Hand-over note after the visit to a contract laboratory.

They need a three-axis gantry autosampler with a motor-driven syringe, to feed their gas chromatographs overnight. We expect 400 a year. It is a premium product.

- **Needle field:** at least 600 mm wide, 250 mm front to back and 170 mm high. Any place to any other within 5 s, repeating within 0.5 mm.
- **Mounting:** on the chromatograph's top, on two rows of M6 threads 400 to 600 mm apart. Counted forward from the rear hole, the left row is at 0, 234 and 475 mm, the right at 0, 234 and 403 mm.
- **Inlets:** in the left half, 400 to 500 mm ahead of the rear holes, septum 50 mm above the top. Fittings up to 140 mm tall must pass below. When it is parked, inlets and vials must be free from above.
- **Room:** 1,000 mm wide, 1,100 mm deep with all travel, 750 mm high. At most 20 kg.
- **Syringe:** 10 microlitre, barrel 6.6 x 80 mm, flange 12 x 2 mm, plunger button 7 x 3 mm, scale 60 mm, needle 0.5 mm thick and 50 or 80 mm long. Doses to 0.1 microlitre. At least 40 mm of the short needle must go in, and no vial may lift with it. Users change syringes from the front with a coin at most.
- **Vials:** their tray is 170 x 170 mm, 2 kg full, first row 22 mm from its rear edge, with two feet 11 x 6 mm, 145 mm apart and 12.5 mm from that edge. Also five 10 mL wash vials, 22.5 x 46 mm.
- **Safety:** IEC 61010-1. Opening the guard stops all motion, and the needle must not drop when power fails.
- **Service:** the syringe head comes off by hand.
- **Supply and signals:** 230 V, 150 W; two serial ports, LAN, ready and start contacts.

We have the usual instrument maker's shop: saws, lathes, mills, sheet-metal work, assembly. Outside suppliers cast, extrude, mould, form plastics, grind, coat and populate boards.

# The design

**One beam behind the inlets**

The brief's hardest line is that inlets and vials stay free from above. A portal with a second beam at the front would halve the tipping load, but that beam would stand between the user and the inlets. So I use one beam at the rear and a cross arm that reaches forward from it. A fixed arm with a head running along it would save depth, but it would always stand out some 400 mm ahead of the beam. Its one free parking place would be the 129 mm between tray and wash rack, where the user has to reach round it. I let the whole arm slide over the beam instead. Parked, the head ends 316 mm ahead of the rear holes, 84 mm short of the nearest inlet. The price is a 540 mm tail behind the beam's face.

Strokes are 700, 300 and 200 mm. The needle works from 290 to 590 mm ahead of the rear holes, which covers the inlets, the tray and the wash vials.

I estimate 6 kg on the X carriage, with its centre 0.25 m ahead of the rail when the arm is out: 6 × 9.81 × 0.25 = 15 N m, trying to roll the beam. A folded channel of 3 mm sheet with a 390 mm girth has a torsion constant of 390 × 3³ / 3 = 3,500 mm⁴. Between legs 572 mm apart it would twist 7,500 × 286 / (26,000 × 3,500) = 24 mrad, or 10 mm at a needle 0.41 m away. A closed cell of about 43 × 50 mm gives some 250,000 mm⁴ and 0.3 mrad. So the beam is a 6063 extrusion, 100 mm deep and 94 mm high, with a closed cell under the rail, a double floor tying it to the legs' dovetail, and an open trough behind for belt, motor and cables. Local bending of the walls adds to the twist. I estimate 1.5 mrad in all, 0.6 mm in height at the needle, still to be tested.

The arm is an extruded H, 76 × 78 mm: rail and belt under the web, motor and board above it. Under 31 N of turret its 329 mm overhang bends 31 × 329³ / (3 × 69,000 × 200,000) = 0.03 mm. At 400 machines a year I need 340 m of beam profile, enough to carry a die, and the profile brings screw ports, T-slot and lid ledges with it. The turret's spine is the third extrusion.

**Axes**

X, Y and Z run on single miniature rails of 15, 12 and 9 mm, each with two blocks. One rail per axis leaves nothing to align in parallel. The 15 N m puts 7.5 N m on each X block, against some 40 N m static for that size. Where the saddle sits on the carriage's 23 mm neck, the rear screws pull on a 19 mm lever: 15 / 0.019 = 790 N over three M4.

I drive all three with 9 mm GT2 belts on 20-tooth pulleys, 40 mm a turn. Screws could also meet the 5 s, but with less in reserve: at 350 mm/s a 10 mm screw of 10 mm lead turns at 2,100 rpm, and 800 mm of it whips near 1,600. A 0.42 N m stepper on a 6.37 mm pitch radius gives 66 N; I count on half, 33 N.

- X: 6 kg at 2 m/s² is 12 N, plus about 10 N of drag.
- Y: 5.5 kg needs 11 N plus the same drag.
- Z: slide, syringe and payload weigh 10 N; acceleration and drag bring that to about 15 N.
- Plunger: a 28 mm stepper of 0.09 N m on a 6 mm lead gives about 54 N at 57 % efficiency, and I use 27 N. The plunger's friction should stay below 10 N.

At 350 mm/s the full X stroke takes 2.2 s, and each Z stroke at 250 mm/s takes 0.9 s.

A power-off brake on the Z motor holds 0.14 / 0.00637 = 22 N against the slide's 10 N. Polyurethane buffers end the strokes. On X they take ½ × 6 × 0.35² + 66 × 0.0019 = 0.49 J in an estimated 1.9 mm, a peak near 520 N, and the rail runs on 2.5 mm past the blocks.

**Needle, vial and dose**

On a 60 mm scale 0.1 microlitre is 0.6 mm. A full motor step moves the plunger 0.03 mm. The nut block runs on two 4 mm rods in long ball bushes, and a thumb screw clamps the plunger's button. The block has 2.5 mm of free travel below it at home, so the syringe's own zero is the stop.

A sprung foot on two 4 mm rods sheathes the needle's tip, holds the vial down and strips it off again. Its spring, 0.5 mm wire on a 4.2 mm mean diameter with 108 coils, has a rate of 70,000 × 0.5⁴ / (8 × 4.2³ × 108) = 0.068 N/mm. That is 5 N at rest and 8.5 N with the foot 50 mm up. The wire then sees about 850 MPa, which is high, and its life needs a test. The tip rests 4 mm above the foot's lowest face, so 46 mm of the short needle go in.

An unguided 80 mm needle buckles at about 1.9 N, while I expect a septum to take 3 N. A second plate on the foot's rods therefore steadies it 52 mm below the barrel, which raises the limit to 4.4 N. With a short needle this plate nests in the foot and costs no depth.

The barrel lies in an acetal holder, pressed home by a coin-slotted screw in a plate that swings aside. The flange slides under a keeper, which takes the needle's thrust.

The head hangs on two locating pins and a hardened stud, drawn home by a knurled cone screw; a floating nine-pin connector mates as it goes on.

**Stations and legs**

The legs clamp on the beam's dovetail, so their spacing can be set. Tray holder and wash station hang from the T-slot, 6 mm aluminium cheeks sweeping down and forward. The full tray and about 1.6 kg of holder load the two M5 bolts with (20 × 246 + 16 × 148) / 68 = 107 N together. The shelf is stainless steel, because solvent drips there. Magnets in each hanger let a Hall probe on the head tell which station it is at.

**Making it**

Carriages, slide and fittings are milled from 6061; 400 sets do not pay for casting tools. The turret's large shells are thermoformed in 2 mm ABS, the door in clear polycarbonate, with 1.2° draft and no undercuts. The blue cradle is bent from 3 mm ABS sheet. Only the three small end caps are moulded. Feet are sawn flat bar, and the power box is bent 1 mm steel.

Mains stays in that separate, earthed box; only 24 V goes to the gantry. Three boards share an RS-485 bus, so one eight-core flat cable feeds arm and head. It runs in an energy chain along the beam and rolls in a loop along the arm. Fourteen cores go on to the slide.

Rail, carriage, drive and belt go into the beam first, then lids, ports, legs and caps. Saddle and arm follow, then the finished turret, the stations and the box. The beam's lids are in halves and lift out beside the carriage. With the arm 60 mm forward, a key reaches the X belt clamp through web and saddle.

**Check against the brief**

The guard, the foot's spring and the open latch need changes that the model doesn't have yet. They hold up the release.

- Field: met, 700 × 300 × 200 mm; where the power box stands, its hood still leaves 250 × 170 mm.
- Any place to any other: met by calculation, 4.0 s over full strokes.
- Repeatability of 0.5 mm, also after refitting the head: to be tested. Teaching takes out the beam's roll.
- Mounting: met; the feet carry both hole rows, 0, 234 and 475 mm and 0, 234 and 403 mm. At the narrowest spacing the power box has to be moved.
- Inlets: met. The foot touches a septum at 50 mm after 134 mm of stroke, and the needle is fully in by 184 mm.
- 140 mm fittings: met. The turret clears 180 mm, and the foot set for an 80 mm needle clears 154 mm.
- Free from above: met with the head parked between inlets and tray.
- Room: met, 870 mm wide, 944 mm deep (about 1,000 mm with the door open) and 680 mm high.
- Mass: an estimated 18 kg of 20 kg, but without the guard's screen; not shown until that is drawn.
- Needle depth: met, 46 mm, and 76 mm of the long needle.
- Dose: the steps allow it, and the 62 mm stroke covers the scale; accuracy is to be tested.
- Vials stay down: to be tested on sticky septa. With the long needle the foot starts from only (192 − 148) × 0.068 = 3 N, no more than I expect a septum to take, so its spring must be worked out anew. The wash rack's wire only steadies its vials.
- Syringe change: met. Going from 50 to 80 mm also means resetting the foot's two collars. Plain set screws would take a hex key there, so the collars have knurled M2.5 screws, turned by hand from the front. At 0.03 N m each presses with 0.03 / (0.2 × 0.0025) = 60 N, and at a friction of 0.15 holds 9 N against 2.5 N of spring. Their 7 mm heads pass the skirt, the narrowest place, with 2 mm to spare.
- Tray: met, even if it is 170 mm wide over its full height. The cheeks are 161 mm apart, and with a stop 10 mm thick their ends would catch such a tray 2 mm too early, as the stop's screws can't go nearer these ends. So the stop is 13 mm thick and stands 1 mm ahead of them. The first row lies 297 mm ahead of the rear holes, within reach.
- Wash vials: met, five 22.8 mm bores 296 to 392 mm ahead of the rear holes.
- Guard: missed. If the open door only cut the drivers off, X would coast about 0.37 J / 10 N = 37 mm. So the controllers first brake their motors, X within 0.37 J / (33 + 10) N = 9 mm, and a timer on each board cuts the drivers off after 0.1 s, whatever its controller does. Should that controller fail to brake, X can still go 35 + 37 = 72 mm. There is no emergency button, and the needle works below the door with only the foot round its tip. A clear screen round the needle's field must become the guard, with a switch that stops the motors as the door's does. Its size has to be worked out within the room and the 2 kg left, and it must open far enough to free inlets and vials from above. IEC 61010-1 is to be tested.
- Power failure: met, 22 N against 10 N.
- Head off by hand: met, by one knurled screw and its lock nut.
- Supply: the inlet takes 230 V, and the 24 V fuse of 3.15 A is rated for 76 W. That the motors can run on it isn't shown: their windings are rated 3 × 1.2 + 0.67 = 4.3 A, and their draw at 24 V has to be worked out before release.
- Ports and contacts: met, with two DE-9, one RJ45 and a four-pin socket for both contacts.
- Cost: not costed.

Some limits remain. The holder takes only this barrel size. Nothing stops the door closing on an open latch, with the barrel loose; the door needs a rib that meets the open plate. The rails have only their blocks' wipers as seals. ABS and polycarbonate covers must be kept from acetone; whether the laboratory uses it is still to be asked.

design.py (build123d, millimetres) builds the pieces and their assembly, and ends with product, the parts list, where each made piece names the folder of its shop programs. Its other words: bodies: what moves as one, the first standing still; joins: how the copies of a body hold; joints: a tree, each at 0 in the pose drawn; after: joints that move first; holds_by: the pair that keeps a setting, or hand, or load; stops: copies that meet at the end of a range; couples: gears, screws, belts and cables; followers: pushed along until they touch; springs: their two ends; cables: drawn only; order: each copy with the way it comes from, and how far; show: about six seconds of the product at work; comes_out: pulls right out; beside: lies by the product; yearly: how many are made in a year; spec: the ratings, loads, sizes and flows of such a product; drives: what moves each axis; tools: tool points with their payload; unit: two parts of one bought reducer or screw. Part 1 of 5:

FILE: design.py
"""Gas chromatography autosampler: a three-axis gantry with a motor-driven syringe."""

import math
from collections import namedtuple
from functools import cache

from build123d import *


UP, DOWN, LEFT, RIGHT, FRONT, BACK = (0, 0, 1), (0, 0, -1), (-1, 0, 0), (1, 0, 0), (0, -1, 0), (0, 1, 0)
STANDING = (Align.CENTER, Align.CENTER, Align.MIN)
PITCH = {2.5: 0.45, 3: 0.5, 4: 0.7, 5: 0.8, 6: 1}  # ISO 261 threads
CLEARANCE = {2.5: 2.9, 3: 3.4, 4: 4.5, 5: 5.5}  # ISO 273 medium holes
COUNTERBORE = {2.5: 5.2, 3: 6.2, 4: 7.6, 5: 9.5}
LEAD_IN, RELIEF = 0.3, 1
EDGE_BREAK = 0.3  # on cut edges that a hand meets, where the piece is too large to tumble
PRESS, SLIP, BOND = -0.02, 0.02, 0.05  # on a reamed hole: for a pin that is pressed in, one that slides, a part that is bonded in

# Strokes
X_STROKE, Y_STROKE, Z_STROKE, PLUNGER_STROKE, FOOT_STROKE = 700, 300, 200, 62, 50
HEAD_X = -5  # where carriage, arm and turret stand along the beam; "u" is measured from there

# Beam
BEAM_L, BEAM_D, BEAM_H, BEAM_Z, BEAM_BULGE = 850, 100, 94, 200, 4
BEAM_TOP = BEAM_Z + BEAM_H
FACE_R = (BEAM_H**2 / 4 + BEAM_BULGE**2) / (2 * BEAM_BULGE)
TICKS_X, TICK_H, TICK_DEEP = (-333, -133), 8, 0.3  # index lines on the face, by which the left leg is set
FACE_WALL, BEAM_WALL, BEAM_EDGE_R = 2.5, 3, 0.5  # the die rounds the outside edges and the dovetail's tips
BOX_BACK, X_SEAT = 46, 60  # the closed front cell that carries the rail
DECK_Z, RAIL_WEB = 15, 2  # a double floor ties that cell to the dovetail, and a web stands under the rail's front edge
SLOT_Y, SLOT_MOUTH, SLOT_W, SLOT_LIP, SLOT_DEEP = 30, 6.2, 11.5, 3, 9.3  # slot 6 for T-nuts
DOVETAIL_Y, DOVETAIL_H, DOVETAIL_ANGLE = 67, 6.3, 30
DOVETAIL_LEAN = math.tan(math.radians(DOVETAIL_ANGLE))
LID_T, LID_W, LID_EDGE, LID_SCREW, LEDGE_W, LEDGE_T = 3, 30.3, 9.2, 14.5, 18.5, 5
LIDS_X, LID_PITCH = (-BEAM_L / 4, BEAM_L / 4), 187.5  # each lid is in halves, which lift out beside the carriage
LID_MIRROR = BEAM_D + BEAM_BULGE  # a place y on the front lid lies at LID_MIRROR - y on the rear one
PORT_CORE, PORT_BOSS, PORT_THREAD = 3.3, 7.2, 11  # screw ports for M4
BEAM_PORTS = [(11, 7, 45), (8, 72, 0), (92.5, 80, 180)]  # y, z and the way each opens
WINDOW_X, WINDOW_Z, WINDOW_L, WINDOW_H = -221, 246, 288, 46
CAP_T, CAP_CROWN, CAP_WALL, CAP_SEAT, CAP_DRAFT = 10, 2, 2, 3, 1
CAP_FILLET = CAP_WALL / 2  # inside, where the walls meet each other and the crown
LAMP_X, LAMPS = 4.7, [(253, 4.4), (246.5, 4.4), (236, 7)]  # height, and how deep the flange lies: two small ones and the ready lamp

# Legs
LEG_X = (-336, 236)
POST_W, POST_FRONT, POST_BACK, JAW_Z, JAW_SCREW_Z = 20, 55, 120, 166, 190.5
FOOT_W, FOOT_T, FOOT_BACK, FOOT_FRONTS, FOOT_HOLE, FOOT_TIP, FOOT_MID_HOLE = 25, 10, 222, (-273, -201), 6.6, 10, -22

# Tray holder and wash station
CHEEK_T, CHEEK_TOP, CHEEK_BOTTOM, CHEEK_FRONT, CHEEK_BACK = 6, 194, 31, 18, 98
CHEEK_INNER_R, CHEEK_INNER_Z, CHEEK_OUTER_R = 88, 160, 156
TRAY_X, TRAY_W, TRAY_MOUTH = 93.5, 173, -62
SHELF_Z, SHELF_FRONT, SHELF_LIP, SHELF_T, SHELF_BEND, BACK_INSET, BACK_SWEEP, BACK_LIP_Z = 44, -235, 10, 1.5, 2, 0.5, 78, 63
BAR_Y, BAR_T, BAR_Z = -63, 13, (31, 58)  # the tray's rear stop, 1 ahead of the cheeks' ends; its first row of vials, 22 ahead, lies within the needle's reach
HANGER_W, HANGER_Y, HANGER_REACH, HANGER_HOLES_Y = 36, (11, 98), 13, (45, 69)
KEY_L, KEY_W, KEY_H = 9, SLOT_MOUTH - 0.4, 2.5  # two keys square each hanger in the beam's T-slot
HANGER_T = BEAM_Z - CHEEK_TOP
BLOCK_W, BLOCK_L, BLOCK_H, BLOCK_Y, BLOCK_SINK = 26, 70, 27, 57, 6.7
CODE_PITCH, CODE_MAGNET = 6, (3, 2)  # five places for the magnets that name a station
WASH_X, WASH_MOUTH, RACK_W, RACK_FRONT, RACK_TOP, RACK_LAP = 309, -58, 26, -197, 75, 28
SEAT_D, SEAT_DEEP, SEAT_PITCH, SEAT_FIRST, SEATS, SEAT_MOUTH = 22.8, 34, 24, -84, 5, 1  # for 10 mL vials, 22.5 across
WIRE_D, WIRE_BEND, WIRE_Y, WIRE_Z, WIRE_REACH = 1.5, 2, (-64, -193), 62, 1.7
HANGERS = [  # middle, the side its cheek lies on, sheet between hanger and block, magnets
    (TRAY_X - TRAY_W / 2 + CHEEK_T / 2 + HANGER_REACH, -1, SHELF_T, (-2,)),
    (TRAY_X + TRAY_W / 2 - CHEEK_T / 2 - HANGER_REACH, 1, SHELF_T, (-2, 1)),
    (WASH_X + CHEEK_T / 2 + HANGER_REACH, -1, 0, (-2, 0))]

# Power box
BOX_X, BOX_W, BOX_FRONT, BOX_REAR, BOX_FLOOR, BOX_TOP, BOX_T = -91, 133, -105, 176, 4, 117, 1
BOX_RECESS, BOX_LAMP_Z, BOX_FLANGE, BOX_FLANGE_GAP = 8, 76, 17, 28
PANEL_FRONT, PANEL_REAR = BOX_FRONT + BOX_RECESS, BOX_REAR - 2
VENT_W, VENT_PITCH, REAR_VENTS, FLOOR_VENTS = 3, 7, (-42, 62, 28, 10), (0, 130, 40, 8)  # each row's middle, its slots' length and their number
WALL_RETURN, WALL_LIP, WALL_PLAY = 16, 10, 0.3  # each end wall is turned in at its sides and its top
HOOD_SCREWS = [*[(y, BOX_FLOOR + 10) for y in (PANEL_FRONT + BOX_FLANGE_GAP + 10, PANEL_REAR - BOX_FLANGE_GAP - 10)],
               *[(y, BOX_TOP - 22) for y in (PANEL_FRONT + 9.5, PANEL_REAR - 9.5)]]  # y and z, into the floor's flanges and the end walls' returns
SUPPLY_Y, SUPPLY_SIZE, SUPPLY_HOLES = 10, (97, 159, 30), (38.5, 58.5)
INLET_AT, INLET_CUT = (BOX_X + 35, PANEL_REAR, 62), (27.5, 47.5)  # IEC 60320 C14 with fuse and switch
GLAND_AT, GC_PLUG_AT = (BOX_X - 8, PANEL_REAR, 82), (-60, 228, 6.5)  # the thin cable's plug goes to the chromatograph
CABLE_D, CORD_D, WALL_PLUG_AT = {16: 8, 12: 4.5}, 6.5, (BOX_X + 20, 330, 0)  # by the size of gland and plug
FUSE_AT, FUSE_D = (BOX_X - 8, PANEL_REAR, 24), 12.5  # panel holder for a 5 x 20 fuse
EARTH_STUDS, HOOD_STUD = [(BOX_X + x, 115, BOX_FLOOR) for x in (45, -45)], (BOX_X - BOX_W / 2, 135, 70)

# Guides: miniature profile rails 15, 12 and 9
Guide = namedtuple("Guide", "width height waist pitch sink top gap block_w block_l steel_l along across deep")
X_GUIDE = Guide(15, 10, 12.6, 40, 4.5, 16, 4, 32, 42.1, 26.7, 20, 25, 4)
Y_GUIDE = Guide(12, 8, 10, 25, 4.5, 13, 3, 27, 34.7, 21.7, 15, 20, 3.5)
Z_GUIDE = Guide(9, 6.5, 7.4, 20, 3.5, 10, 2, 20, 28.9, 18.9, 10, 15, 3)
X_RAIL_Y, X_BLOCKS = 33.5, (-42, 42)
Y_RAIL_U, Y_BLOCKS = -17, (29, 99)
Z_RAIL_U, Z_BLOCKS = -15, (430, 500)

# End stops. X and Y carry solid polyurethane buffers, which strike metal stops squarely: at full speed and 66 N of drive they give 1.9 and 1.1
X_BUFFER, Y_BUFFER, BUFFER_STUD, BUFFER_LUG = (10, 8), (8, 4), 6, (10, 13)  # across and long; the lug that backs each is long and wide
X_BUFFER_Z, Y_BUFFER_Z, RAIL_SPARE = 281.5, 299.5, 2.5  # the rails run on so far past the blocks' last place
X_STOP_T, X_STOP_W, X_STOP_TOP, X_STOP_SCREW = 10, 15, 287, 4
Y_STOP_L, Y_STOP_W, Y_STOP_LEG, Y_STOP_FOOT, Y_STOP_HOLES = 24, 14, 13.5, 7, (6, 18)
Y_STOPS_U = (27, Y_RAIL_U + (Y_STOP_W - Y_GUIDE.width) / 2)  # the front one shares the nose's screws, the rear one lies against the rail's shoulder
Z_BUFFER_D, Z_BUFFER_SEAT = 10, 4.5
IDLER_ROOM, IDLER_HOLLOW = 3, 18  # saddle and Z slide have a round hollow, so that the idler's flange stays clear while the buffer gives

# Belt drives: GT2 belts 9 wide on 20 teeth, NEMA 17 motors with encoders
BELT_PITCH, BELT_W, BELT_BACK, BELT_LAND, BELT_TOOTH, TEETH = 2, 9, 0.38, 0.25, 0.7, 20
PITCH_R = TEETH * BELT_PITCH / (2 * math.pi)
PULLEY_FLANGE, PULLEY_FACE, PULLEY_HUB = 16, 10, 6
IDLER_BASE, CLAMP_FACE, CLAMP_BASE, CLAMP_FLOOR, FLAG_Z = 7.5, 5.5, -6.2, -4.7, (-2.5, 3)  # from the belt's middle plane
CLAMP_L, CLAMP_Y, CLAMP_SCREW, CLAMP_SLIT, CLAMP_TOOTH = 24, (-9, 4.3), 7, 0.8, 1.3
CLAMP_BACK = -PITCH_R - BELT_BACK - 0.09  # the slit's plain wall
CLAMP_TEETH = [(k * BELT_PITCH - CLAMP_L / 2, 0.42 - PITCH_R, CLAMP_FACE) for k in range(CLAMP_L // BELT_PITCH + 1)]
FLAG_L, FLAG_T, HOME_GAP = 16, 1.5, 5  # the flag cuts the beam 8 before the buffer, and the clamp then stays 5 off the switch
Motor = namedtuple("Motor", "side length holes thread deep front rear corner shaft")
AXIS_MOTOR = Motor(42.3, 40, 31, 3, 4.5, 8, 9, 4.5, 24)
BRAKE_MOTOR, BRAKE_D, BRAKE_T, SMALL_ENCODER_D, SMALL_ENCODER_T = AXIS_MOTOR._replace(length=38, shaft=20), 32, 14, 21, 5  # on Z: 0.14 N m holds 22 N
PLUNGER_MOTOR = Motor(28, 45, 23, 2.5, 2.5, 6, 8, 2.5, 100)
PILOT_D, SHAFT_D, SHAFT_FLAT, ENCODER_T, PULLEY_REACH = 22, 5, 2, 10, 15
MOUNT_T, MOUNT_WALL, MOUNT_SCREW, TENSION = 8, 24, 8, 3
X_BELT_Y, X_BELT_Z, X_MOTOR, X_IDLER = BEAM_D - BEAM_WALL - MOUNT_WALL, 281, -399, 401
Y_BELT_U, Y_IDLER, Y_MOTOR, Y_CLAMP = 5.5, 9, 505, 115
Z_BELT_U, Z_IDLER, Z_MOTOR, Z_CLAMP = 10, 196, 640, 490
IDLER_BLOCK_X, IDLER_BLOCK_T, IDLER_BLOCK_FRONT, HOME_BUSH_X = (359, 413), 10, 6, 386.5
GUARD_W, GUARD_Y, GUARD_T, GUARD_SPACER, GUARD_SLIT = 70, (462, 529.5), 1.5, 25, 4

# Carriage and cross arm
CARRIAGE_Z, CARRIAGE_T, CARRIAGE_L, NECK_Y, NECK_T, NECK_L = BEAM_Z + X_SEAT + X_GUIDE.top, 8, 116, 52, 23, 54
TONGUE_T, SADDLE_Z, SADDLE_T, SADDLE_W, SADDLE_Y, SADDLE_SHOULDER, SADDLE_SINK = 4, 295, 7, 67, (17.5, 128), 1.5, 2
NECK_ROWS, NECK_DOWEL_U = {-7.5: (3, 21), 7.5: (-21, 1, 21)}, 11  # two rows of screws take the arm's tipping moment
RIBBON_Y, ACCESS_D, ACCESS_Y = 58, 7.5, 60  # with the arm 60 forward, a key reaches the X belt's clamp through web and saddle
CHAIN_W, CHAIN_H, CHAIN_R, CHAIN_L, CHAIN_END = 15, 10, 18, 440, 27  # the energy chain that carries the X axis's flat cable; both its ends point right, CHAIN_END from the middle of beam and carriage
LINK_L, LINK_WALL, LINK_HOLES = 25, 2.5, (-21, -13)  # its end links
CHAIN_TOP = BEAM_Z + DECK_Z + 2 * CHAIN_R + CHAIN_H
CHAIN_HANGER_L, CHAIN_HANGER_Y, CHAIN_HANGER_EAR, CHAIN_HANGER_REBATE, CHAIN_CLIP_U = 38, (45, 64, 70), 11, 3, -13
ARM_L, ARM_W, ARM_Z, ARM_TOP, ARM_WALL, WEB_T = 530, 76, 296, 374, 2.5, 5
WEB_Z = SADDLE_Z + SADDLE_T + Y_GUIDE.top
ARM_PORT, COVER_Z, COVER_T, COVER_GROOVE, COVER_PLAY, COVER_END = (31.5, 364.2), 370.5, 1.5, 2.2, 1, 0.2
MAST_U, MAST_Y, MAST_T, MAST_TOP, MAST_SLOT, LOOP_Z = 24.5, (SADDLE_Y[1] + 5, SADDLE_Y[1] + 22), 2, 358, 11, 346
NOSE_T, NOSE_STEP, NOSE_NECK, NOSE_GAP = 24, 356, 54, 1
STUD_Z, STUD_D, STUD_L, STUD_NECK, STUD_GROOVE, STUD_PLAY = 352, 12, 23, 5, (11.7, 15.5), 0.5
DOWEL_U, DOWEL_Z, DOWEL_D, DOWEL_LAND, DOWEL_L = 18, 348, 6, 2.5, 9
PLUG_Z, PLUG_POCKET, PLUG_WINDOW, PLUG_RISE = 333, (33, 14.5, 8.5), (19.5, 11.5), 6  # for a DE-9 pair; the spine's window goes on upward, where the cores turn into their duct
DSUB_PINS, CUP_D, CUP_REACH = [((k - 4) * 1.385, 1.42 * (-1)**k) for k in range(9)], 1.5, 8.5  # DE-9 contacts to IEC 60807-3, with solder cups
LOCK_Y, LOCK_THREAD, LOCK_L, LOCK_POINT, LOCK_NUT_T = 15, 6, 25, 2.2, 5
LOCK_TIP = STUD_Z + STUD_NECK / 2 + LOCK_Y + LOCK_THREAD / 2 - LOCK_POINT - STUD_GROOVE[1]  # where the lock screw's cone meets the stud's flank: three turns deep in its groove
COUPLING_W, COUPLING_Z = 60, (322, ARM_TOP)

# Turret
TURRET_Z, TURRET_H, TURRET_W, DOOR_Y, DOOR_FRONT, DOOR_SHOULDER, SHELL_T, CROWN_R = 180, 500, 86, -64, -104, -74, 2, 7
TURRET_TOP, DOOR_SEAM = TURRET_Z + TURRET_H, 0.2  # the seam is set with a shim while the hinge is riveted
FORM_LEAN = math.tan(math.radians(1.2))  # draft of the formed shells
CRADLE_W, CRADLE_T, CRADLE_Z, CRADLE_FRONT, CRADLE_BEND = 94, 3, (181, 374), -63, 6
LINER_Z, LINER_BAND, BAND_PROUD, LINER_TOP, LINER_GAP, LINER_BACK, SKIRT_Z = 410, 9, 1, 675, 5.5, -46, (181, 204)
HINGE_Z, HINGE_D, LEAF_T, LEAF_W, LEAF_HOLE, KNUCKLES = (375, 656), 3.2, 0.8, 10, 6.5, 11
LINER_U = TURRET_W / 2 - LINER_GAP
HINGE_U = -(TURRET_W + HINGE_D) / 2
LEAF_WASHER, LEAF_RIVET_D, LEAF_RIVET_HEAD, LEAF_RIVET_ROLL = (6, 2.7, 0.5), 2.5, (4.5, 0.8), (3.8, 0.6)  # the hinge's rivets are rolled over on a washer, and the plastic's holes leave it room to move
RIVET_Z, RIVET_ANGLE, RIVET_D, RIVET_HEAD = 425, 45, 4, 6  # the round head on the drive cover's front
TAB_Z, TAB_L, TAB_W, TAB_T, TAB_Y = 428, 54, 7, 2, -68
CATCH_Z, CATCH_MAGNET, CATCH_GAP = 450, (2, 4, 20), 1
SPINE_W, SPINE_BACK, SPINE_T, SPINE_WALL, SPINE_LIP, SPINE_Z = 74, -5, 4, 3, 3.2, (183, 667)
Z_BASE, Z_SEAT = -11, -14  # the ribs that carry the idler and the rail
DUCT_U, DUCT_SIZE, DUCTS_Z = -3.5, (10, 5, 0.8), ((205, 321), (345, 513))
BEAM_DUCT_X, BEAM_DUCT_Z = (-60, 375), 255  # the same duct on the beam's rear wall, for the leads of home switch and lamps

# Z slide and plunger drive
SLIDE_Y, SLIDE_T, SLIDE_U, SLIDE_Z, SLIDE_STEP = Z_SEAT - Z_GUIDE.top, 6, (-31, 21.5), (302, 516), 405
LOOP_U, LOOP_SPACER = 27, 8  # the flat cable's loop hangs in the lane to the right of the slide
SLIDE_FACE = SLIDE_Y - SLIDE_T
SCREW_Y, SCREW_LEAD, GUIDE_U, GUIDE_D, GUIDE_L, BALL_BUSH_D, BALL_BUSH_L = -46, 6, 15, 4, 110, 8, 23
BRIDGE_H, BRIDGE_W, SHELF_PLATE_Z, SHELF_PLATE_T = 20, 56, 406, 8
PLUNGER_OVER = 2.5  # free travel under the nut block with the plunger home: the syringe's own zero stops it, and the encoder takes that as zero
NUT_BLOCK_Z, NUT_BLOCK_H, NUT_BLOCK_W, NUT_BLOCK_D, FINGER_W = SLIDE_Z[0] + BRIDGE_H + PLUNGER_OVER, 16, 42, 20, 6.4
PLUNGER_BUFFER_L = SHELF_PLATE_Z - NUT_BLOCK_Z - NUT_BLOCK_H - PLUNGER_STROKE
NUT_D, NUT_L, NUT_FLANGE, NUT_FLANGE_T, NUT_HOLE_U = 9, 22, 19, 3, 7

# Syringe carrier
SHIELD_Y, SHIELD_T, SHIELD_W, SHIELD_FOOT_W, SHIELD_Z, PILLAR = -62, 4, 62, 44, (255.5, 394), (-26, 346)
SHIELD_FACE = SHIELD_Y - SHIELD_T
NEEDLE_Y, BARREL_D, BARREL_Z, NEEDLE_L, NEEDLE_D, NEEDLE_ROOT, FLANGE_D = -78, 6.6, (238, 318), 50, 0.5, 6, 12
HOLDER_W, HOLDER_TOP, HOLDER_T, WING_W, WING_T, WING_PROUD = 25, 310, 16, 40, 3.4, 3
HOLDER_FACE = SHIELD_FACE - HOLDER_T
SEAT_W, SEAT_T, SEAT_ARCH, FLANGE_T, FLANGE_PLAY, KEEPER_T, SLOT_LEAD = 23, 20, 6.5, 2, 0.1, 2, 1
SEAT_TOP = BARREL_Z[1] + FLANGE_PLAY
LATCH_Z, LATCH_T, LATCH_PLAY, LATCH_LIP, LATCH_INSET, LATCH_OPEN = (260, 285), 8, 0.1, 2.5, 4.5, 95
LATCH_STUDS = [(LATCH_INSET - HOLDER_W / 2, LATCH_Z[0] + LATCH_INSET), (HOLDER_W / 2 - LATCH_INSET, LATCH_Z[1] - LATCH_INSET)]  # pivot and hook
LATCH_STUD_D, LATCH_STUD_HEAD, LATCH_STUD_THREAD, LATCH_STUD_SLOT, LATCH_LEAD = 4, (6.6, 2.5), 7, 1.2, 0.7
KNOB_Z, KNOB_D, KNOB_T, KNOB_THREAD, KNOB_SLOT = 275, 15.5, 3, 6, 2.2
KNOB_REACH = NEEDLE_Y - BARREL_D / 2 - (HOLDER_FACE - LATCH_PLAY - LATCH_T) + 0.8  # from its tip to under its head
GRIP_W, GRIP_Z, GRIP_Y, BUTTON_Z, BUTTON_D, BUTTON_T = 15.5, (NUT_BLOCK_Z - 1, NUT_BLOCK_Z + NUT_BLOCK_H), (-68, -83), NUT_BLOCK_Z + 1, 7, 3
GRIP_SLOT, GRIP_SINK, GRIP_SCREW_L = 3.3, 10, 14
ROD_U, ROD_D, ROD_Z, ROD_TIP, COLLAR_D, COLLAR_T = 16, 4, (186, 345), 1, 8, 5  # set flush with the rods' tops, the collars lower the foot by 30 for an 80 needle; it still rises to the holder's tail, so 76 go in
VANE_T, VANE_REACH, COLLAR_NOSE = 1.2, 8, (5, 6)  # the right collar carries the vial switch's vane, and a nose for its thumb screw
COLLAR_SCREW = (2.5, 5, 0.4, 1, 7, 4)  # thread, length, point, collar and head; the heads pass the skirt with 2 to spare
VIAL_FOOT_L, VIAL_FOOT_W, VIAL_FOOT_T, VIAL_FOOT_BOSS, NEEDLE_HOLE, NEEDLE_WAY = 42, 13, 6, 2, 1, (7.2, 4.5)  # the barrel's end dips into the groove, so 46 of the needle's 50 go in
NEEDLE_GUIDE_Z, NEEDLE_GUIDE_T = ROD_Z[0] + VIAL_FOOT_T, 4  # the needle guide lies on the foot; when the foot is lowered it hangs there, and steadies the 80 needle
NEST_W, NEST_BACK, NEST_PLAY, NEST_PAD = 10, 4.3, 0.2, (16, 1)  # the foot's groove takes the guide's cup, and a pad under it carries the boss
GUIDE_WIRE_D, GUIDE_WIRE_HEAD, GUIDE_WIRE_L = 2, (4, 1.5), HOLDER_TOP - NEEDLE_GUIDE_Z  # behind the left rod, the guide hangs from the holder's upper wing
TAIL_W, TAIL_Z = 8.4, NEEDLE_GUIDE_Z + NEEDLE_GUIDE_T + FOOT_STROKE  # behind the barrel, the holder reaches down round the spring and stops guide and foot
FOOT_SPRING_Y, FOOT_SPRING_D, FOOT_SPRING_WIRE, FOOT_SPRING_COILS, FOOT_SPRING_FREE = -70.2, 4.7, 0.5, 108, 192  # behind the barrel, 5 to 8.5 N, and from 3 with the foot lowered
FOOT_SPRING_L, FOOT_LUG = HOLDER_TOP - ROD_Z[0] - VIAL_FOOT_T, FOOT_SPRING_Y - NEEDLE_Y + 3.5

# Boards and ports
PIN_PITCH = 2
BOARD_T, PANEL_T, PANEL_RIM, PANEL_STANDOFF, ARM_SPACER, TURRET_SPACER = 1.6, 1.5, 9, 8, 5, 18
Board = namedtuple("Board", "length width holes plugs")
MAIN_BOARD = Board(160, 44, [(x, y) for x in (-75.5, 0, 75.5) for y in (-17.5, 17.5)],
                   {"power": (-64, 17), "signal": (-17, 17), "serial 1": (13, 17), "serial 2": (24, 17), "LAN": (48, 17), "motor": (-61, -17), "encoder": (-33, -17), "lamps": (-17, -17), "home": (13, -17), "bus": (75, 0)})
ARM_BOARD = Board(90, 48, [(x, y) for x in (-40.5, 40.5) for y in (-19.5, 19.5)],
                  {"bus": (-25, -19), "turret": (-40, 0), "home": (-28, 19), "encoder": (12, 19), "motor": (40, 0)})
TURRET_BOARD = Board(84, 64, [(x, y) for x in (-37.5, 37.5) for y in (-10, 27.5)],
                     {"bus": (-37, 4), "home": (-37, 18.7), "code": (-26, 27), "door": (-15, 27), "slide": (-12, -27), "motor": (22, -27), "brake": (37, -20), "encoder": (37, 6)})
SERIAL_PORTS, LAN_PORT, DSUB_SCREWS = [(-343, WINDOW_Z - 11), (-343, WINDOW_Z + 11)], (-312, WINDOW_Z), 12.5  # DE-9 and RJ45
ROUND_PORTS = {"Power": (16, (-286, WINDOW_Z)), "Signal": (12, (-261, WINDOW_Z))}  # GX16 and GX12
CLIP_L, CLIP_T, CLIP_SCREW, RIBBON_W = 8, 2.5, -8.5, 9  # the screw beside the flat cable draws the clamp's jaws onto it


def head(u, y, z):
    return Vector(HEAD_X + u, y, z)


def liner_side(y):
    return LINER_U - (LINER_BACK - y) * FORM_LEAN


def frame(at, x_way, z_way):
    return Plane(at, x_dir=x_way, z_dir=z_way).location


# Where each piece's origin stands
BEAM_AT = Vector(0, 0, BEAM_Z)
PANEL_AT = Vector(WINDOW_X, BEAM_D, WINDOW_Z)
IDLER_BLOCK_AT = Vector(X_IDLER, X_BELT_Y, X_BELT_Z - IDLER_BASE)
SHELF_AT = Vector(TRAY_X, BAR_Y, SHELF_Z)
BACK_AT = Vector(TRAY_X, CHEEK_FRONT, CHEEK_TOP)
BAR_AT = Vector(TRAY_X, BAR_Y, BAR_Z[0])
TRAY_CHEEKS_AT = [Vector(x, 0, CHEEK_TOP) for x in (TRAY_X - TRAY_W / 2, TRAY_X + TRAY_W / 2 - CHEEK_T)]
WASH_CHEEK_AT = Vector(WASH_X, 0, CHEEK_TOP)
RACK_AT = Vector(WASH_X, WASH_MOUTH, RACK_TOP)
BOX_AT = Vector(BOX_X, 0, BOX_FLOOR)
CARRIAGE_AT = head(0, X_RAIL_Y, CARRIAGE_Z)
CHAIN_HANGER_AT = head(0, RIBBON_Y, CHAIN_TOP)
SADDLE_AT = head(0, NECK_Y, SADDLE_Z)
MAST_AT = head(MAST_U, SADDLE_Y[1], SADDLE_Z)
ARM_AT = head(0, 0, WEB_Z)
GUARD_AT = head(0, GUARD_Y[0], WEB_Z - GUARD_SPACER)
NOSE_AT = head(0, 0, WEB_Z + WEB_T)
ARM_CAP_AT = head(0, ARM_L, (ARM_Z + ARM_TOP) / 2)
COUPLING_AT = head(0, 0, COUPLING_Z[0])
SPINE_AT = head(0, SPINE_BACK, SPINE_Z[0])
CRADLE_AT = head(0, SPINE_BACK, CRADLE_Z[0])
HOUSING_AT = head(0, DOOR_Y, CRADLE_Z[1] + 0.5)
DOOR_AT = head(0, DOOR_SHOULDER, TURRET_Z)
LINER_AT = head(0, DOOR_SHOULDER, LINER_Z)
SKIRT_AT = head(0, DOOR_SHOULDER, SKIRT_Z[0])
HINGE_AT = head(HINGE_U, DOOR_Y, HINGE_Z[0])
SLIDE_AT = head(0, SLIDE_Y, SLIDE_STEP)
BRIDGE_AT = head(0, SCREW_Y, SLIDE_Z[0])
MOTOR_SHELF_AT = head(0, SCREW_Y, SHELF_PLATE_Z)
NUT_BLOCK_AT = head(0, SCREW_Y, NUT_BLOCK_Z)
SHIELD_AT = head(0, SHIELD_Y, SHIELD_Z[0])
HOLDER_AT = head(0, SHIELD_FACE, SHIELD_Z[0])
SEAT_AT = head(0, NEEDLE_Y, HOLDER_TOP)
KEEPER_AT = head(0, NEEDLE_Y, SEAT_TOP)
LATCH_AT = head(LATCH_STUDS[0][0], HOLDER_FACE - LATCH_PLAY, LATCH_STUDS[0][1])
KNOB_AT = head(0, NEEDLE_Y - BARREL_D / 2, KNOB_Z)
GRIP_AT = head(0, GRIP_Y[0], GRIP_Z[0])
VIAL_FOOT_AT = head(0, NEEDLE_Y, ROD_Z[0])
NEEDLE_GUIDE_AT = head(0, NEEDLE_Y, NEEDLE_GUIDE_Z)
GUIDE_WIRE_AT = head(-ROD_U, FOOT_SPRING_Y, NEEDLE_GUIDE_Z)

X_RAIL_AT = frame((0, X_RAIL_Y, BEAM_Z + X_SEAT), RIGHT, UP)
Y_RAIL_AT = frame(head(Y_RAIL_U, (sum(Y_BLOCKS) + Y_STROKE) / 2, WEB_Z), BACK, DOWN)
Z_RAIL_AT = frame(head(Z_RAIL_U, Z_SEAT, (sum(Z_BLOCKS) - Z_STROKE) / 2), UP, FRONT)
X_BLOCKS_AT = [frame(head(u, X_RAIL_Y, BEAM_Z + X_SEAT), RIGHT, UP) for u in X_BLOCKS]
Y_BLOCKS_AT = [frame(head(Y_RAIL_U, y, WEB_Z), BACK, DOWN) for y in Y_BLOCKS]
Z_BLOCKS_AT = [frame(head(Z_RAIL_U, Z_SEAT, z), UP, FRONT) for z in Z_BLOCKS]
X_RUN, Y_RUN, Z_RUN = (stroke + blocks[1] - blocks[0] + guide.block_l + 2 * spare
                       for stroke, blocks, guide, spare in ((X_STROKE, X_BLOCKS, X_GUIDE, RAIL_SPARE), (Y_STROKE, Y_BLOCKS, Y_GUIDE, RAIL_SPARE), (Z_STROKE, Z_BLOCKS, Z_GUIDE, 0)))
X_BUFFERS_AT = [frame(head(side * CARRIAGE_L / 2, X_RAIL_Y, X_BUFFER_Z), UP, (side, 0, 0)) for side in (-1, 1)]
Y_BUFFERS_AT = [frame(head(u, y, Y_BUFFER_Z), UP, way) for u, y, way in zip(Y_STOPS_U, SADDLE_Y, (FRONT, BACK))]
Z_BUFFERS_AT = [Z_RAIL_AT * Pos(end * (Z_RUN + Z_BUFFER_D) / 2, 0) for end in (-1, 1)]
X_STOPS_AT = [frame((side * ((X_STROKE + CARRIAGE_L) / 2 + X_BUFFER[1]), X_RAIL_Y, BEAM_Z + X_SEAT), (side, 0, 0), UP) for side in (-1, 1)]
Y_STOPS_AT = [Pos(head(u, y, WEB_Z)) for u, y in zip(Y_STOPS_U, (SADDLE_Y[0] - Y_BUFFER[1] - Y_STOP_LEG, SADDLE_Y[1] + Y_BUFFER[1] + Y_STROKE))]

# The three belt drives, in the order X, Y, Z. An idler's frame lies in its belt's middle plane, with x toward home
IDLERS_AT = [frame((X_IDLER, X_BELT_Y, X_BELT_Z), RIGHT, UP), frame(head(Y_BELT_U, Y_IDLER, WEB_Z - IDLER_BASE), FRONT, DOWN), frame(head(Z_BELT_U, Z_BASE - IDLER_BASE, Z_IDLER), UP, FRONT)]
CLAMPS_AT = [idler * Pos(along, 0) for idler, along in zip(IDLERS_AT, (HEAD_X - X_IDLER, Y_IDLER - Y_CLAMP, Z_CLAMP - Z_IDLER))]
HOLLOW_SHIFT = IDLER_ROOM - (IDLER_HOLLOW - PULLEY_FLANGE) / 2  # from the idler's axis at the stroke's end to its hollow's middle
HOMES_AT = [clamp * Pos(along + CLAMP_L / 2 + HOME_GAP, 0, -IDLER_BASE) for clamp, along in zip(CLAMPS_AT, (X_STROKE / 2 - HEAD_X, 0, 0))]
MOTORS_AT = [frame((X_MOTOR, X_BELT_Y, X_BELT_Z - PULLEY_REACH), RIGHT, UP), frame(head(Y_BELT_U, Y_MOTOR, WEB_Z + WEB_T), FRONT, DOWN), frame(head(Z_BELT_U, Z_BASE - IDLER_BASE - PULLEY_REACH, Z_MOTOR), DOWN, BACK)]
PULLEYS_AT = [MOTORS_AT[0] * Pos(Z=PULLEY_REACH), MOTORS_AT[1] * Pos(Z=WEB_T + IDLER_BASE) * Rot(X=180), MOTORS_AT[2] * Pos(Z=PULLEY_REACH)]
MOUNTS_AT = [MOTORS_AT[0], MOTORS_AT[2] * Rot(Z=180)]
BELT_SPANS = (X_IDLER - X_MOTOR, Y_MOTOR - Y_IDLER, Z_MOTOR - Z_IDLER)
PLUNGER_MOTOR_AT = frame(head(0, SCREW_Y, SHELF_PLATE_Z + SHELF_PLATE_T), RIGHT, DOWN)

MAIN_BOARD_AT = frame((WINDOW_X + 58, BEAM_D + PANEL_T - PANEL_STANDOFF, WINDOW_Z), RIGHT, FRONT)
ARM_BOARD_AT = frame(head(-9, 425, WEB_Z + WEB_T + ARM_SPACER), BACK, UP)
TURRET_BOARD_AT = frame(head(0, Z_BASE - TURRET_SPACER, 569), UP, FRONT)
DOOR_SWITCH_AT = frame(head(liner_side(-56) - SHELL_T, -59, 398), FRONT, RIGHT)
CODE_READER_AT = frame(head(-4, SPINE_BACK - SPINE_T, 196.5), RIGHT, BACK)  # close to the needle's plane, so that it reads wherever the needle works
PLUNGER_HOME_AT = frame(head(-8, SLIDE_FACE, 342), DOWN, FRONT)
VIAL_SWITCH_AT = frame(head(ROD_U, SHIELD_FACE, HOLDER_TOP + 11.5), DOWN, FRONT)  # the right collar's vane stands in its slot, and clears the beam when a vial has lifted the foot by 2.5
BUSH_D = 4.5  # where a switch's leads pass a wall
BUSHES_AT = [frame(head(Y_BELT_U, Y_CLAMP - 45, WEB_Z + WEB_T), RIGHT, UP), frame(head(SPINE_W / 2, -39, 533), FRONT, RIGHT), frame(head(25.5, SHIELD_FACE, 341), DOWN, FRONT),
             *[frame(head(u, y, SHELF_PLATE_Z + SHELF_PLATE_T), RIGHT, UP) for u, y in ((25.5, -57), (-19, -34.5))],
             *[frame((HOME_BUSH_X, X_BELT_Y, IDLER_BLOCK_AT.Z - down), RIGHT, way) for down, way in ((0, UP), (IDLER_BLOCK_T, DOWN))]]
LINKS_AT = [frame((CHAIN_END, RIBBON_Y, BEAM_Z + DECK_Z), RIGHT, UP), frame(head(CHAIN_END, RIBBON_Y, CHAIN_TOP), RIGHT, DOWN)]
CLIPS_AT = [frame((CHAIN_CLIP_U, RIBBON_Y, BEAM_Z + DECK_Z), RIGHT, UP), frame(head(NECK_L / 2, RIBBON_Y, CARRIAGE_Z + CARRIAGE_T + 5), DOWN, RIGHT),  # a pair for each loop of flat cable, in line with its run, and one on the neck
            frame(head(MAST_U, MAST_Y[0] + CLIP_L / 2, LOOP_Z), BACK, LEFT), frame(head(ARM_WALL - ARM_W / 2, MAST_Y[0] + Y_STROKE / 2, LOOP_Z), FRONT, RIGHT),
            frame(head(LOOP_U, SPINE_BACK - SPINE_T, 511), DOWN, FRONT), frame(head(LOOP_U, SLIDE_FACE - LOOP_SPACER, 495), DOWN, FRONT), frame(head(CHAIN_CLIP_U, RIBBON_Y, CHAIN_TOP), RIGHT, DOWN)]
LEAF_Z = [HINGE_Z[0] + (HINGE_Z[1] - HINGE_Z[0]) * k / 22 for k in (1, 11, 21)]
LEAF_GRIP = LEAF_T + SHELL_T + (LEAF_HOLE + LEAF_WASHER[0] / 2) * FORM_LEAN + LEAF_WASHER[2]
LEAF_RIVETS_AT = [frame(head(-TURRET_W / 2 - LEAF_T, DOOR_Y + y, z), UP, LEFT) for y in (LEAF_HOLE, -LEAF_HOLE) for z in LEAF_Z]  # three in the housing, three in the door
DOWELS_AT = [frame(head(u, 0, DOWEL_Z), RIGHT, BACK) for u in (-DOWEL_U, DOWEL_U)]
LOCK_AT = head(0, LOCK_Y, ARM_TOP)
EARTHS_AT = [*[frame(spot, RIGHT, UP) for spot in EARTH_STUDS], frame(HOOD_STUD, FRONT, RIGHT)]
CATCHES_AT = [Pos(head(TURRET_W / 2 - SHELL_T - BOND, DOOR_Y, CATCH_Z)) * Rot(Z=side * math.degrees(FORM_LEAN)) * Pos(-CATCH_MAGNET[0] / 2, side * (CATCH_MAGNET[1] + CATCH_GAP) / 2) for side in (1, -1)]


def points(place, *spots):
    return [(place * Pos(*spot)).position for spot in spots]


def square(along, across, z):
    return [(x * along / 2, y * across / 2, z) for x in (-1, 1) for y in (-1, 1)]


def rail_holes(guide, run):
    count = int((run - 10) // guide.pitch) + 1
    return [((k - (count - 1) / 2) * guide.pitch, 0, guide.height - guide.sink) for k in range(count)]


def block_holes(guide, places, grip):
    return [spot for place in places for spot in points(place, *square(guide.along, guide.across, guide.top + grip))]


def board_holes(board, place, z):
    return points(place, *[(x, y, z) for x, y in board.holes])


def clamp_holes(axis, grip):
    return points(CLAMPS_AT[axis], *[(x, 0, CLAMP_FACE + grip) for x in (-CLAMP_SCREW, CLAMP_SCREW)])


def clip_hole(number, grip):
    return points(CLIPS_AT[number - 1], (0, CLIP_SCREW, grip))


def rivet_frame():
    half, deep, angle = liner_side(DOOR_SHOULDER), DOOR_SHOULDER - DOOR_FRONT - LINER_GAP, math.radians(RIVET_ANGLE)
    return frame(head(half * math.cos(angle), DOOR_SHOULDER - deep * math.sin(angle), RIVET_Z), UP, (deep * math.cos(angle), -half * math.sin(angle), 0))


def motor_holes(motor, place, grip):
    return points(place, *square(motor.holes, motor.holes, grip))


# Every standard fastener: what it is, the body that carries it, the way it goes in, and where it bears.
# Screws that join metal to metal on the moving bodies go in with thread locker. None is used in or beside polycarbonate or ABS, which it cracks:
# liner, housing, cradle and cap screws have a nylon patch instead, and are drawn to 0.3 N m.
Fixing = namedtuple("Fixing", "part body way spots")
LINER_SCREWS = [(LINER_BACK - 5, LINER_Z + 22), (LINER_BACK - 5, 600), (LINER_BACK - 5, SKIRT_Z[1] - 6), (LINER_BACK - 13, SKIRT_Z[1] - 6)]
FIXINGS = {
    "Foot screw": Fixing("ISO10642 M5x20", "frame", UP, [(x, y, 0) for x in LEG_X for y in (POST_FRONT + 15, POST_BACK - 15)]),
    "Jaw screw": Fixing("ISO4762 M4x20", "frame", BACK, [(x, POST_FRONT + 3, JAW_SCREW_Z) for x in LEG_X]),
    "X rail screw": Fixing("ISO4762 M3x10", "frame", DOWN, points(X_RAIL_AT, *rail_holes(X_GUIDE, X_RUN))),
    "X stop screw": Fixing("ISO7380 M4x35", "frame", DOWN, [spot for at in X_STOPS_AT for spot in points(at, *[(X_STOP_SCREW, side * X_STOP_SCREW, X_STOP_TOP - BEAM_Z - X_SEAT) for side in (-1, 1)])]),
    "X motor screw": Fixing("ISO4762 M3x8", "frame", DOWN, motor_holes(AXIS_MOTOR, MOTORS_AT[0], 4.5)),
    "X mount screw": Fixing("ISO7380 M4x10", "frame", FRONT, points(MOUNTS_AT[0], *[(x, MOUNT_WALL + BEAM_WALL, MOUNT_T / 2) for x in (-MOUNT_SCREW, MOUNT_SCREW)])),
    "Idler block screw": Fixing("ISO7380 M4x10", "frame", FRONT, [(x, BEAM_D, IDLER_BLOCK_AT.Z - IDLER_BLOCK_T / 2) for x in (IDLER_BLOCK_X[0] + 8, IDLER_BLOCK_X[1] - 8)]),
    "X idler screw": Fixing("ISO7380 M4x20", "frame", DOWN, points(IDLERS_AT[0], (0, 0, IDLER_BASE))),
    "X home screw": Fixing("ISO7380 M3x8", "frame", DOWN, points(HOMES_AT[0], (10.5, 0, 3))),
    "Beam clip screw": Fixing("ISO7380 M2.5x6", "frame", DOWN, clip_hole(1, CLIP_T)),
    "Fixed link screw": Fixing("ISO10642 M3x6", "frame", DOWN, points(LINKS_AT[0], *[(x, 0, LINK_WALL) for x in LINK_HOLES])),
    "Lid screw": Fixing("ISO10642 M3x8", "frame", DOWN, [(x + k * LID_PITCH, y, BEAM_TOP) for y in (LID_SCREW, LID_MIRROR - LID_SCREW) for x in LIDS_X for k in (-1, 0, 1)]),
    "Left cap screw": Fixing("ISO4762 M4x12", "frame", RIGHT, [(-BEAM_L / 2 - CAP_SEAT, y, BEAM_Z + z) for y, z, _ in BEAM_PORTS]),
    "Right cap screw": Fixing("ISO4762 M4x12", "frame", LEFT, [(BEAM_L / 2 + CAP_SEAT, y, BEAM_Z + z) for y, z, _ in BEAM_PORTS]),
    "Panel screw": Fixing("ISO7380 M3x5", "frame", FRONT, [(WINDOW_X + x * 130, BEAM_D + PANEL_T, WINDOW_Z + z * (WINDOW_H + PANEL_RIM) / 2) for x in (-1, 0, 1) for z in (-1, 1)]),
    "Board standoff": Fixing("STANDOFF M3x8", "frame", BACK, board_holes(MAIN_BOARD, MAIN_BOARD_AT, -PANEL_STANDOFF)),
    "Main board screw": Fixing("ISO7380 M3x6", "frame", BACK, board_holes(MAIN_BOARD, MAIN_BOARD_AT, BOARD_T)),
    "Port screw": Fixing("ISO7380 M3x5", "frame", FRONT, [(x + side * DSUB_SCREWS, BEAM_D + PANEL_T, z) for x, z in SERIAL_PORTS for side in (-1, 1)]),
    "Holder hanger screw": Fixing("ISO10642 M3x12", "frame", DOWN, [(x + side * HANGER_REACH, y, BEAM_Z) for x, *_ in HANGERS[:2] for side in (-1, 1) for y in HANGER_HOLES_Y]),
    "Wash hanger screw": Fixing("ISO10642 M3x12", "frame", DOWN, [(HANGERS[2][0] + side * HANGER_REACH, y, BEAM_Z) for side in (-1, 1) for y in HANGER_HOLES_Y]),
    "Hanger bolt": Fixing("ISO4762 M5x35", "frame", UP, [(x, SLOT_Y, CHEEK_TOP - sheet - BLOCK_H + BLOCK_SINK) for x, _, sheet, _ in HANGERS]),
    "Hanger stop screw": Fixing("ISO4762 M3x5", "frame", UP, [(x, CHEEK_FRONT - 2.5, CHEEK_TOP) for x, *_ in HANGERS]),
    "Left bar screw": Fixing("ISO10642 M4x16", "frame", RIGHT, [(TRAY_X - TRAY_W / 2, BAR_Y + BAR_T - 5, BAR_Z[0] + z) for z in (11, 22)]),
    "Right bar screw": Fixing("ISO10642 M4x16", "frame", LEFT, [(TRAY_X + TRAY_W / 2, BAR_Y + BAR_T - 5, BAR_Z[0] + z) for z in (11, 22)]),
    "Shelf screw": Fixing("ISO7380 M3x20", "frame", FRONT, [(TRAY_X + x, BAR_Y + BAR_T, BAR_Z[0] + 4.5) for x in (-55, 0, 55)]),
    "Shelf nut": Fixing("ISO4032 M3", "frame", BACK, [(TRAY_X + x, BAR_Y - SHELF_T, BAR_Z[0] + 4.5) for x in (-55, 0, 55)]),
    "Rack screw": Fixing("ISO4762 M4x12", "frame", LEFT, [(WASH_X + 2 * CHEEK_T, WASH_MOUTH + RACK_LAP / 2, z) for z in (44, 63)]),
    "Left hood screw": Fixing("ISO7380 M3x6", "frame", RIGHT, [(BOX_X - BOX_W / 2, y, z) for y, z in HOOD_SCREWS]),
    "Right hood screw": Fixing("ISO7380 M3x6", "frame", LEFT, [(BOX_X + BOX_W / 2, y, z) for y, z in HOOD_SCREWS]),
    "Left clinch nut": Fixing("CLINCH M3", "frame", LEFT, [(BOX_X - BOX_W / 2 + 2 * BOX_T, y, z) for y, z in HOOD_SCREWS]),
    "Right clinch nut": Fixing("CLINCH M3", "frame", RIGHT, [(BOX_X + BOX_W / 2 - 2 * BOX_T, y, z) for y, z in HOOD_SCREWS]),
    "Supply screw": Fixing("ISO7380 M3x3", "frame", UP, points(Pos(BOX_X, SUPPLY_Y), *square(2 * SUPPLY_HOLES[0], 2 * SUPPLY_HOLES[1], BOX_FLOOR))),  # the supply lets a screw in by 2 at most
    "Earth stud": Fixing("STUD M4x12", "frame", DOWN, EARTH_STUDS),
    "Earth nut": Fixing("ISO4032 M4", "frame", DOWN, [Vector(spot) + (0, 0, BOX_T + 1.5) for spot in EARTH_STUDS]),
    "Hood stud": Fixing("STUD M4x12", "frame", LEFT, [HOOD_STUD]),
    "Hood nut": Fixing("ISO4032 M4", "frame", LEFT, [Vector(HOOD_STUD) + (BOX_T + 1.5, 0, 0)]),
    "Box foot": Fixing("FOOT 12x4", "frame", DOWN, [(BOX_X + x, y, BOX_FLOOR) for x in (-52, 52) for y in (PANEL_FRONT + 20, PANEL_REAR - 20)]),
    "X block screw": Fixing("ISO4762 M3x8", "carriage", DOWN, block_holes(X_GUIDE, X_BLOCKS_AT, 4.5)),
    "X clamp screw": Fixing("ISO10642 M3x10", "carriage", DOWN, clamp_holes(0, TONGUE_T)),
    "Neck clip screw": Fixing("ISO7380 M2.5x8", "carriage", LEFT, clip_hole(2, CLIP_T)),
    "Chain hanger screw": Fixing("ISO4762 M3x16", "carriage", UP, [head(u, CHAIN_HANGER_Y[0] + 4.5, CARRIAGE_Z - 10) for u in (-4, 14.5)]),
    "Moving link screw": Fixing("ISO10642 M3x8", "carriage", UP, points(LINKS_AT[1], *[(x, 0, LINK_WALL) for x in LINK_HOLES])),
    "Chain clip screw": Fixing("ISO7380 M2.5x8", "carriage", UP, clip_hole(7, CLIP_T)),
    "Saddle dowel": Fixing("ISO2338 4x12", "carriage", DOWN, [head(u, NECK_Y, SADDLE_Z - 7) for u in (-NECK_DOWEL_U, NECK_DOWEL_U)]),

    "Saddle screw": Fixing("ISO10642 M4x16", "carriage", DOWN, [head(u, NECK_Y + y, SADDLE_Z + SADDLE_T) for y, row in NECK_ROWS.items() for u in row]),
    "Y block screw": Fixing("ISO7380 M3x8", "carriage", UP, block_holes(Y_GUIDE, Y_BLOCKS_AT, SADDLE_T - SADDLE_SINK)),
    "Y clamp screw": Fixing("ISO10642 M3x12", "carriage", UP, clamp_holes(1, SADDLE_T)),
    "Mast clip screw": Fixing("ISO7380 M2.5x5", "carriage", RIGHT, clip_hole(3, CLIP_T)),
    "Mast screw": Fixing("ISO7380 M3x8", "carriage", FRONT, [head(u, SADDLE_Y[1] + MAST_T, SADDLE_Z + SADDLE_T / 2) for u in (MAST_U - 13.5, MAST_U - 7.5)]),
    "Y rail screw": Fixing("ISO4762 M3x8", "arm", UP, points(Y_RAIL_AT, *rail_holes(Y_GUIDE, Y_RUN))),
    "Y stop screw": Fixing("ISO7380 M4x12", "arm", UP, points(Y_STOPS_AT[1], *[(0, y, -Y_STOP_FOOT) for y in Y_STOP_HOLES])),
    "Y motor screw": Fixing("ISO7380 M3x8", "arm", UP, motor_holes(AXIS_MOTOR, MOTORS_AT[1], WEB_T)),
    "Y idler screw": Fixing("ISO7380 M4x20", "arm", UP, points(IDLERS_AT[1], (0, 0, IDLER_BASE))),
    "Y home screw": Fixing("ISO7380 M3x8", "arm", UP, points(HOMES_AT[1], (10.5, 0, 3))),
    "Guard screw": Fixing("ISO7380 M3x30", "arm", UP, [head(u, y, GUARD_AT.Z - GUARD_T) for u in (-29, 29) for y in (GUARD_Y[0] + 13, GUARD_Y[1] - 9.5)]),
    "Arm board screw": Fixing("ISO7380 M3x10", "arm", DOWN, board_holes(ARM_BOARD, ARM_BOARD_AT, BOARD_T)),
    "Left nose screw": Fixing("ISO7380 M4x10", "arm", RIGHT, [head(-ARM_W / 2, NOSE_T / 2, z) for z in (328, 349)]),
    "Right nose screw": Fixing("ISO7380 M4x20", "arm", UP, points(Y_STOPS_AT[0], *[(0, y, -Y_STOP_FOOT) for y in Y_STOP_HOLES])),
    "Socket screw": Fixing("ISO7380 M3x6", "arm", BACK, [head(u, PLUG_POCKET[2] - 1, PLUG_Z) for u in (-DSUB_SCREWS, DSUB_SCREWS)]),
    "Plug screw": Fixing("ISO7380 M3x5", "arm", FRONT, [head(u, 1, PLUG_Z) for u in (-DSUB_SCREWS, DSUB_SCREWS)]),
    "Arm clip screw": Fixing("ISO7380 M2.5x8", "arm", RIGHT, clip_hole(4, -ARM_WALL)),
    "Arm clip nut": Fixing("ISO4032 M2.5", "arm", LEFT, clip_hole(4, CLIP_T)),
    "Spine clip screw": Fixing("ISO7380 M2.5x6", "arm", BACK, clip_hole(5, CLIP_T)),
    "Arm cap screw": Fixing("ISO4762 M4x12", "arm", FRONT, [head(side * ARM_PORT[0], ARM_L + CAP_SEAT, ARM_PORT[1]) for side in (-1, 1)]),
    "Coupling screw": Fixing("ISO10642 M3x8", "arm", FRONT, [head(u, 0, z) for u in (-25, 25) for z in (COUPLING_Z[0] + 6, COUPLING_Z[1] - 6)]),
    "Draw stud screw": Fixing("ISO10642 M5x10", "arm", BACK, [head(0, SPINE_BACK, STUD_Z)]),
    "Z rail screw": Fixing("ISO4762 M3x8", "arm", BACK, points(Z_RAIL_AT, *rail_holes(Z_GUIDE, Z_RUN))),
    "Z buffer screw": Fixing("ISO4762 M3x10", "arm", BACK, [(at * Pos(Z=Z_BUFFER_SEAT)).position for at in Z_BUFFERS_AT]),
    "Z motor screw": Fixing("ISO4762 M3x8", "arm", FRONT, motor_holes(AXIS_MOTOR, MOTORS_AT[2], 4.5)),
    "Z mount screw": Fixing("ISO7380 M4x10", "arm", LEFT, points(MOUNTS_AT[1], *[(x, MOUNT_WALL + SPINE_WALL, MOUNT_T / 2) for x in (-MOUNT_SCREW, MOUNT_SCREW)])),
    "Z idler screw": Fixing("ISO7380 M4x20", "arm", BACK, points(IDLERS_AT[2], (0, 0, IDLER_BASE))),
    "Z home screw": Fixing("ISO7380 M3x8", "arm", BACK, points(HOMES_AT[2], (10.5, 0, 3))),
    "Turret board screw": Fixing("ISO4762 M3x25", "arm", BACK, board_holes(TURRET_BOARD, TURRET_BOARD_AT, BOARD_T)),
    "Door switch screw": Fixing("ISO7380 M3x6", "arm", LEFT, points(DOOR_SWITCH_AT, (0, 0, 3))),
    "Left liner screw": Fixing("ISO7380 M3x5", "arm", RIGHT, [head(-liner_side(y + 2), y, z) for y, z in LINER_SCREWS]),
    "Right liner screw": Fixing("ISO7380 M3x5", "arm", LEFT, [head(liner_side(y + 2), y, z) for y, z in LINER_SCREWS]),
    "Housing screw": Fixing("ISO7380 M3x6", "arm", FRONT, [head(u, SPINE_BACK + SHELL_T, z) for u in (-28, 28) for z in (400, 645)]),
    "Cradle screw": Fixing("ISO7380 M3x6", "arm", FRONT, [head(u, SPINE_BACK + CRADLE_T, z) for u in (-28, 28) for z in (190, 288)]),
    "Door magnet": Fixing("MAGNET 6x1", "door", RIGHT, [head(TURRET_W / 2 - SHELL_T - 7 * FORM_LEAN, DOOR_Y - 5, DOOR_SWITCH_AT.position.Z)]),
    "Holder magnet": Fixing("MAGNET 3x2", "frame", BACK, [(x + k * CODE_PITCH, HANGER_Y[0] + CODE_MAGNET[1], BEAM_Z - HANGER_T / 2) for x, *_, code in HANGERS[:2] for k in code]),
    "Wash magnet": Fixing("MAGNET 3x2", "frame", BACK, [(x + k * CODE_PITCH, HANGER_Y[0] + CODE_MAGNET[1], BEAM_Z - HANGER_T / 2) for x, *_, code in HANGERS[2:] for k in code]),
    "Z block screw": Fixing("ISO4762 M3x6", "slide", BACK, block_holes(Z_GUIDE, Z_BLOCKS_AT, 3.5)),
    "Z clamp screw": Fixing("ISO10642 M3x12", "slide", BACK, clamp_holes(2, SLIDE_T)),
    "Slide clip screw": Fixing("ISO7380 M2.5x16", "slide", BACK, clip_hole(6, CLIP_T)),
    "Bridge screw": Fixing("ISO10642 M3x12", "slide", FRONT, [head(u, SLIDE_Y, SLIDE_Z[0] + z) for u in (-23, -6) for z in (5, BRIDGE_H - 5)]),
    "Motor shelf screw": Fixing("ISO10642 M3x12", "slide", FRONT, [head(u, SLIDE_Y, SHELF_PLATE_Z + SHELF_PLATE_T / 2) for u in (-25, 16.5)]),
    "Plunger motor screw": Fixing("ISO4762 M2.5x8", "slide", UP, motor_holes(PLUNGER_MOTOR, PLUNGER_MOTOR_AT, 6)),
    "Plunger home screw": Fixing("ISO7380 M3x8", "slide", BACK, points(PLUNGER_HOME_AT, (0, 0, 3))),
    "Vial switch screw": Fixing("ISO7380 M3x5", "slide", BACK, points(VIAL_SWITCH_AT, (0, 0, 1.5))),
    "Shield screw": Fixing("ISO10642 M3x10", "slide", BACK, [head(u, SHIELD_FACE, SLIDE_Z[0] + 12) for u in (-24, 24)]),
    "Pillar screw": Fixing("ISO4762 M3x40", "slide", BACK, [head(PILLAR[0], SHIELD_FACE + 1.5, PILLAR[1])]),
    "Holder screw": Fixing("ISO10642 M3x12", "slide", FRONT, [head(u, SHIELD_Y, z) for u in (-8.5, 8.5) for z in (272, 296)]),
    "Seat screw": Fixing("ISO10642 M3x16", "slide", DOWN, [head(u, SHIELD_FACE - 3.9, SEAT_TOP + KEEPER_T) for u in (-7.6, 7.6)]),
    "Foot set screw": Fixing("ISO4026 M3x4", "foot", BACK, [head(u, NEEDLE_Y - ROD_D / 2 - 4, ROD_Z[0] + VIAL_FOOT_T / 2) for u in (-ROD_U, ROD_U)]),
    "Spring pin": Fixing("ISO2338 3x70", "foot", DOWN, [head(0, FOOT_SPRING_Y, ROD_Z[0] + 2)]),
    "Nut screw": Fixing("ISO4762 M2.5x10", "plunger", DOWN, [head(u, SCREW_Y, NUT_BLOCK_Z + NUT_BLOCK_H + NUT_FLANGE_T) for u in (-NUT_HOLE_U, NUT_HOLE_U)]),
    "Grip screw": Fixing("ISO4762 M3x10", "plunger", BACK, [head(0, GRIP_Y[1] + GRIP_SINK, GRIP_Z[1] - 6)]),
}


# Features that many pieces share; each works on the part that is being built
def holes_of(name, origin, x=None, y=None, z=None):
    """The places of a fixing in a piece's own coordinates, moved onto the face x, y or z."""
    spots = [Vector(spot) - origin for spot in FIXINGS[name].spots]
    return [Vector(*(own if face is None else face for own, face in zip(spot, (x, y, z)))) for spot in spots]


def facing(way, spots):
    return Locations(*[Plane(spot, z_dir=way).location for spot in spots])


def slab(xs, ys, zs, mode=Mode.ADD):
    with Locations((min(xs), min(ys), min(zs))):
        Box(*(abs(b - a) for a, b in (xs, ys, zs)), align=Align.MIN, mode=mode)


def both(width):
    return -width / 2, width / 2


def rod(d, start, end, mode=Mode.ADD):
    with Locations((0, 0, min(start, end))):
        Cylinder(d / 2, abs(end - start), align=STANDING, mode=mode)


def bore(d, depth, way, spots, mouth=0):
    with facing(way, spots):
        Cylinder(d / 2, depth, align=STANDING, mode=Mode.SUBTRACT)
        if mouth:
            Cone(d / 2 + mouth, d / 2, mouth, align=STANDING, mode=Mode.SUBTRACT)


def drilled(d, depth, way, spots):
    """A blind hole that ends in the drill's point."""
    bore(d, depth, way, spots)
    with facing(way, spots), Locations((0, 0, depth)):
        Cone(d / 2, 0, 0.3 * d, align=STANDING, mode=Mode.SUBTRACT)


def tapped(size, depth, way, spots):
    """A blind thread, with the core hole three pitches deeper."""
    bore(size, depth, way, spots)
    bore(size - PITCH[size], depth + 3 * PITCH[size], way, spots)


def countersunk(size, depth, way, spots):
    """For ISO 10642 heads."""
    bore(CLEARANCE[size], depth, way, spots, mouth=(2.24 * size - CLEARANCE[size]) / 2)


def counterbored(size, sink, depth, way, spots):
    bore(CLEARANCE[size], depth, way, spots)
    bore(COUNTERBORE[size], sink, way, spots)


def outline(plane, corners):
    """A sketch through corners (x, y) or (x, y, radius)."""
    with BuildSketch(plane) as sketch:
        Polygon(*[corner[:2] for corner in corners], align=None)
        for corner in corners:
            if len(corner) > 2:
                fillet(sketch.vertices().sort_by_distance(corner[:2])[0], corner[2])
    return sketch.sketch


def folded(plane, middle, thickness, radius):
    """The section of a bent sheet along its middle line."""
    with BuildSketch(plane) as sketch:
        with BuildLine():
            FilletPolyline(*middle, radius=radius + thickness / 2)
        trace(line_width=thickness)
    return sketch.sketch
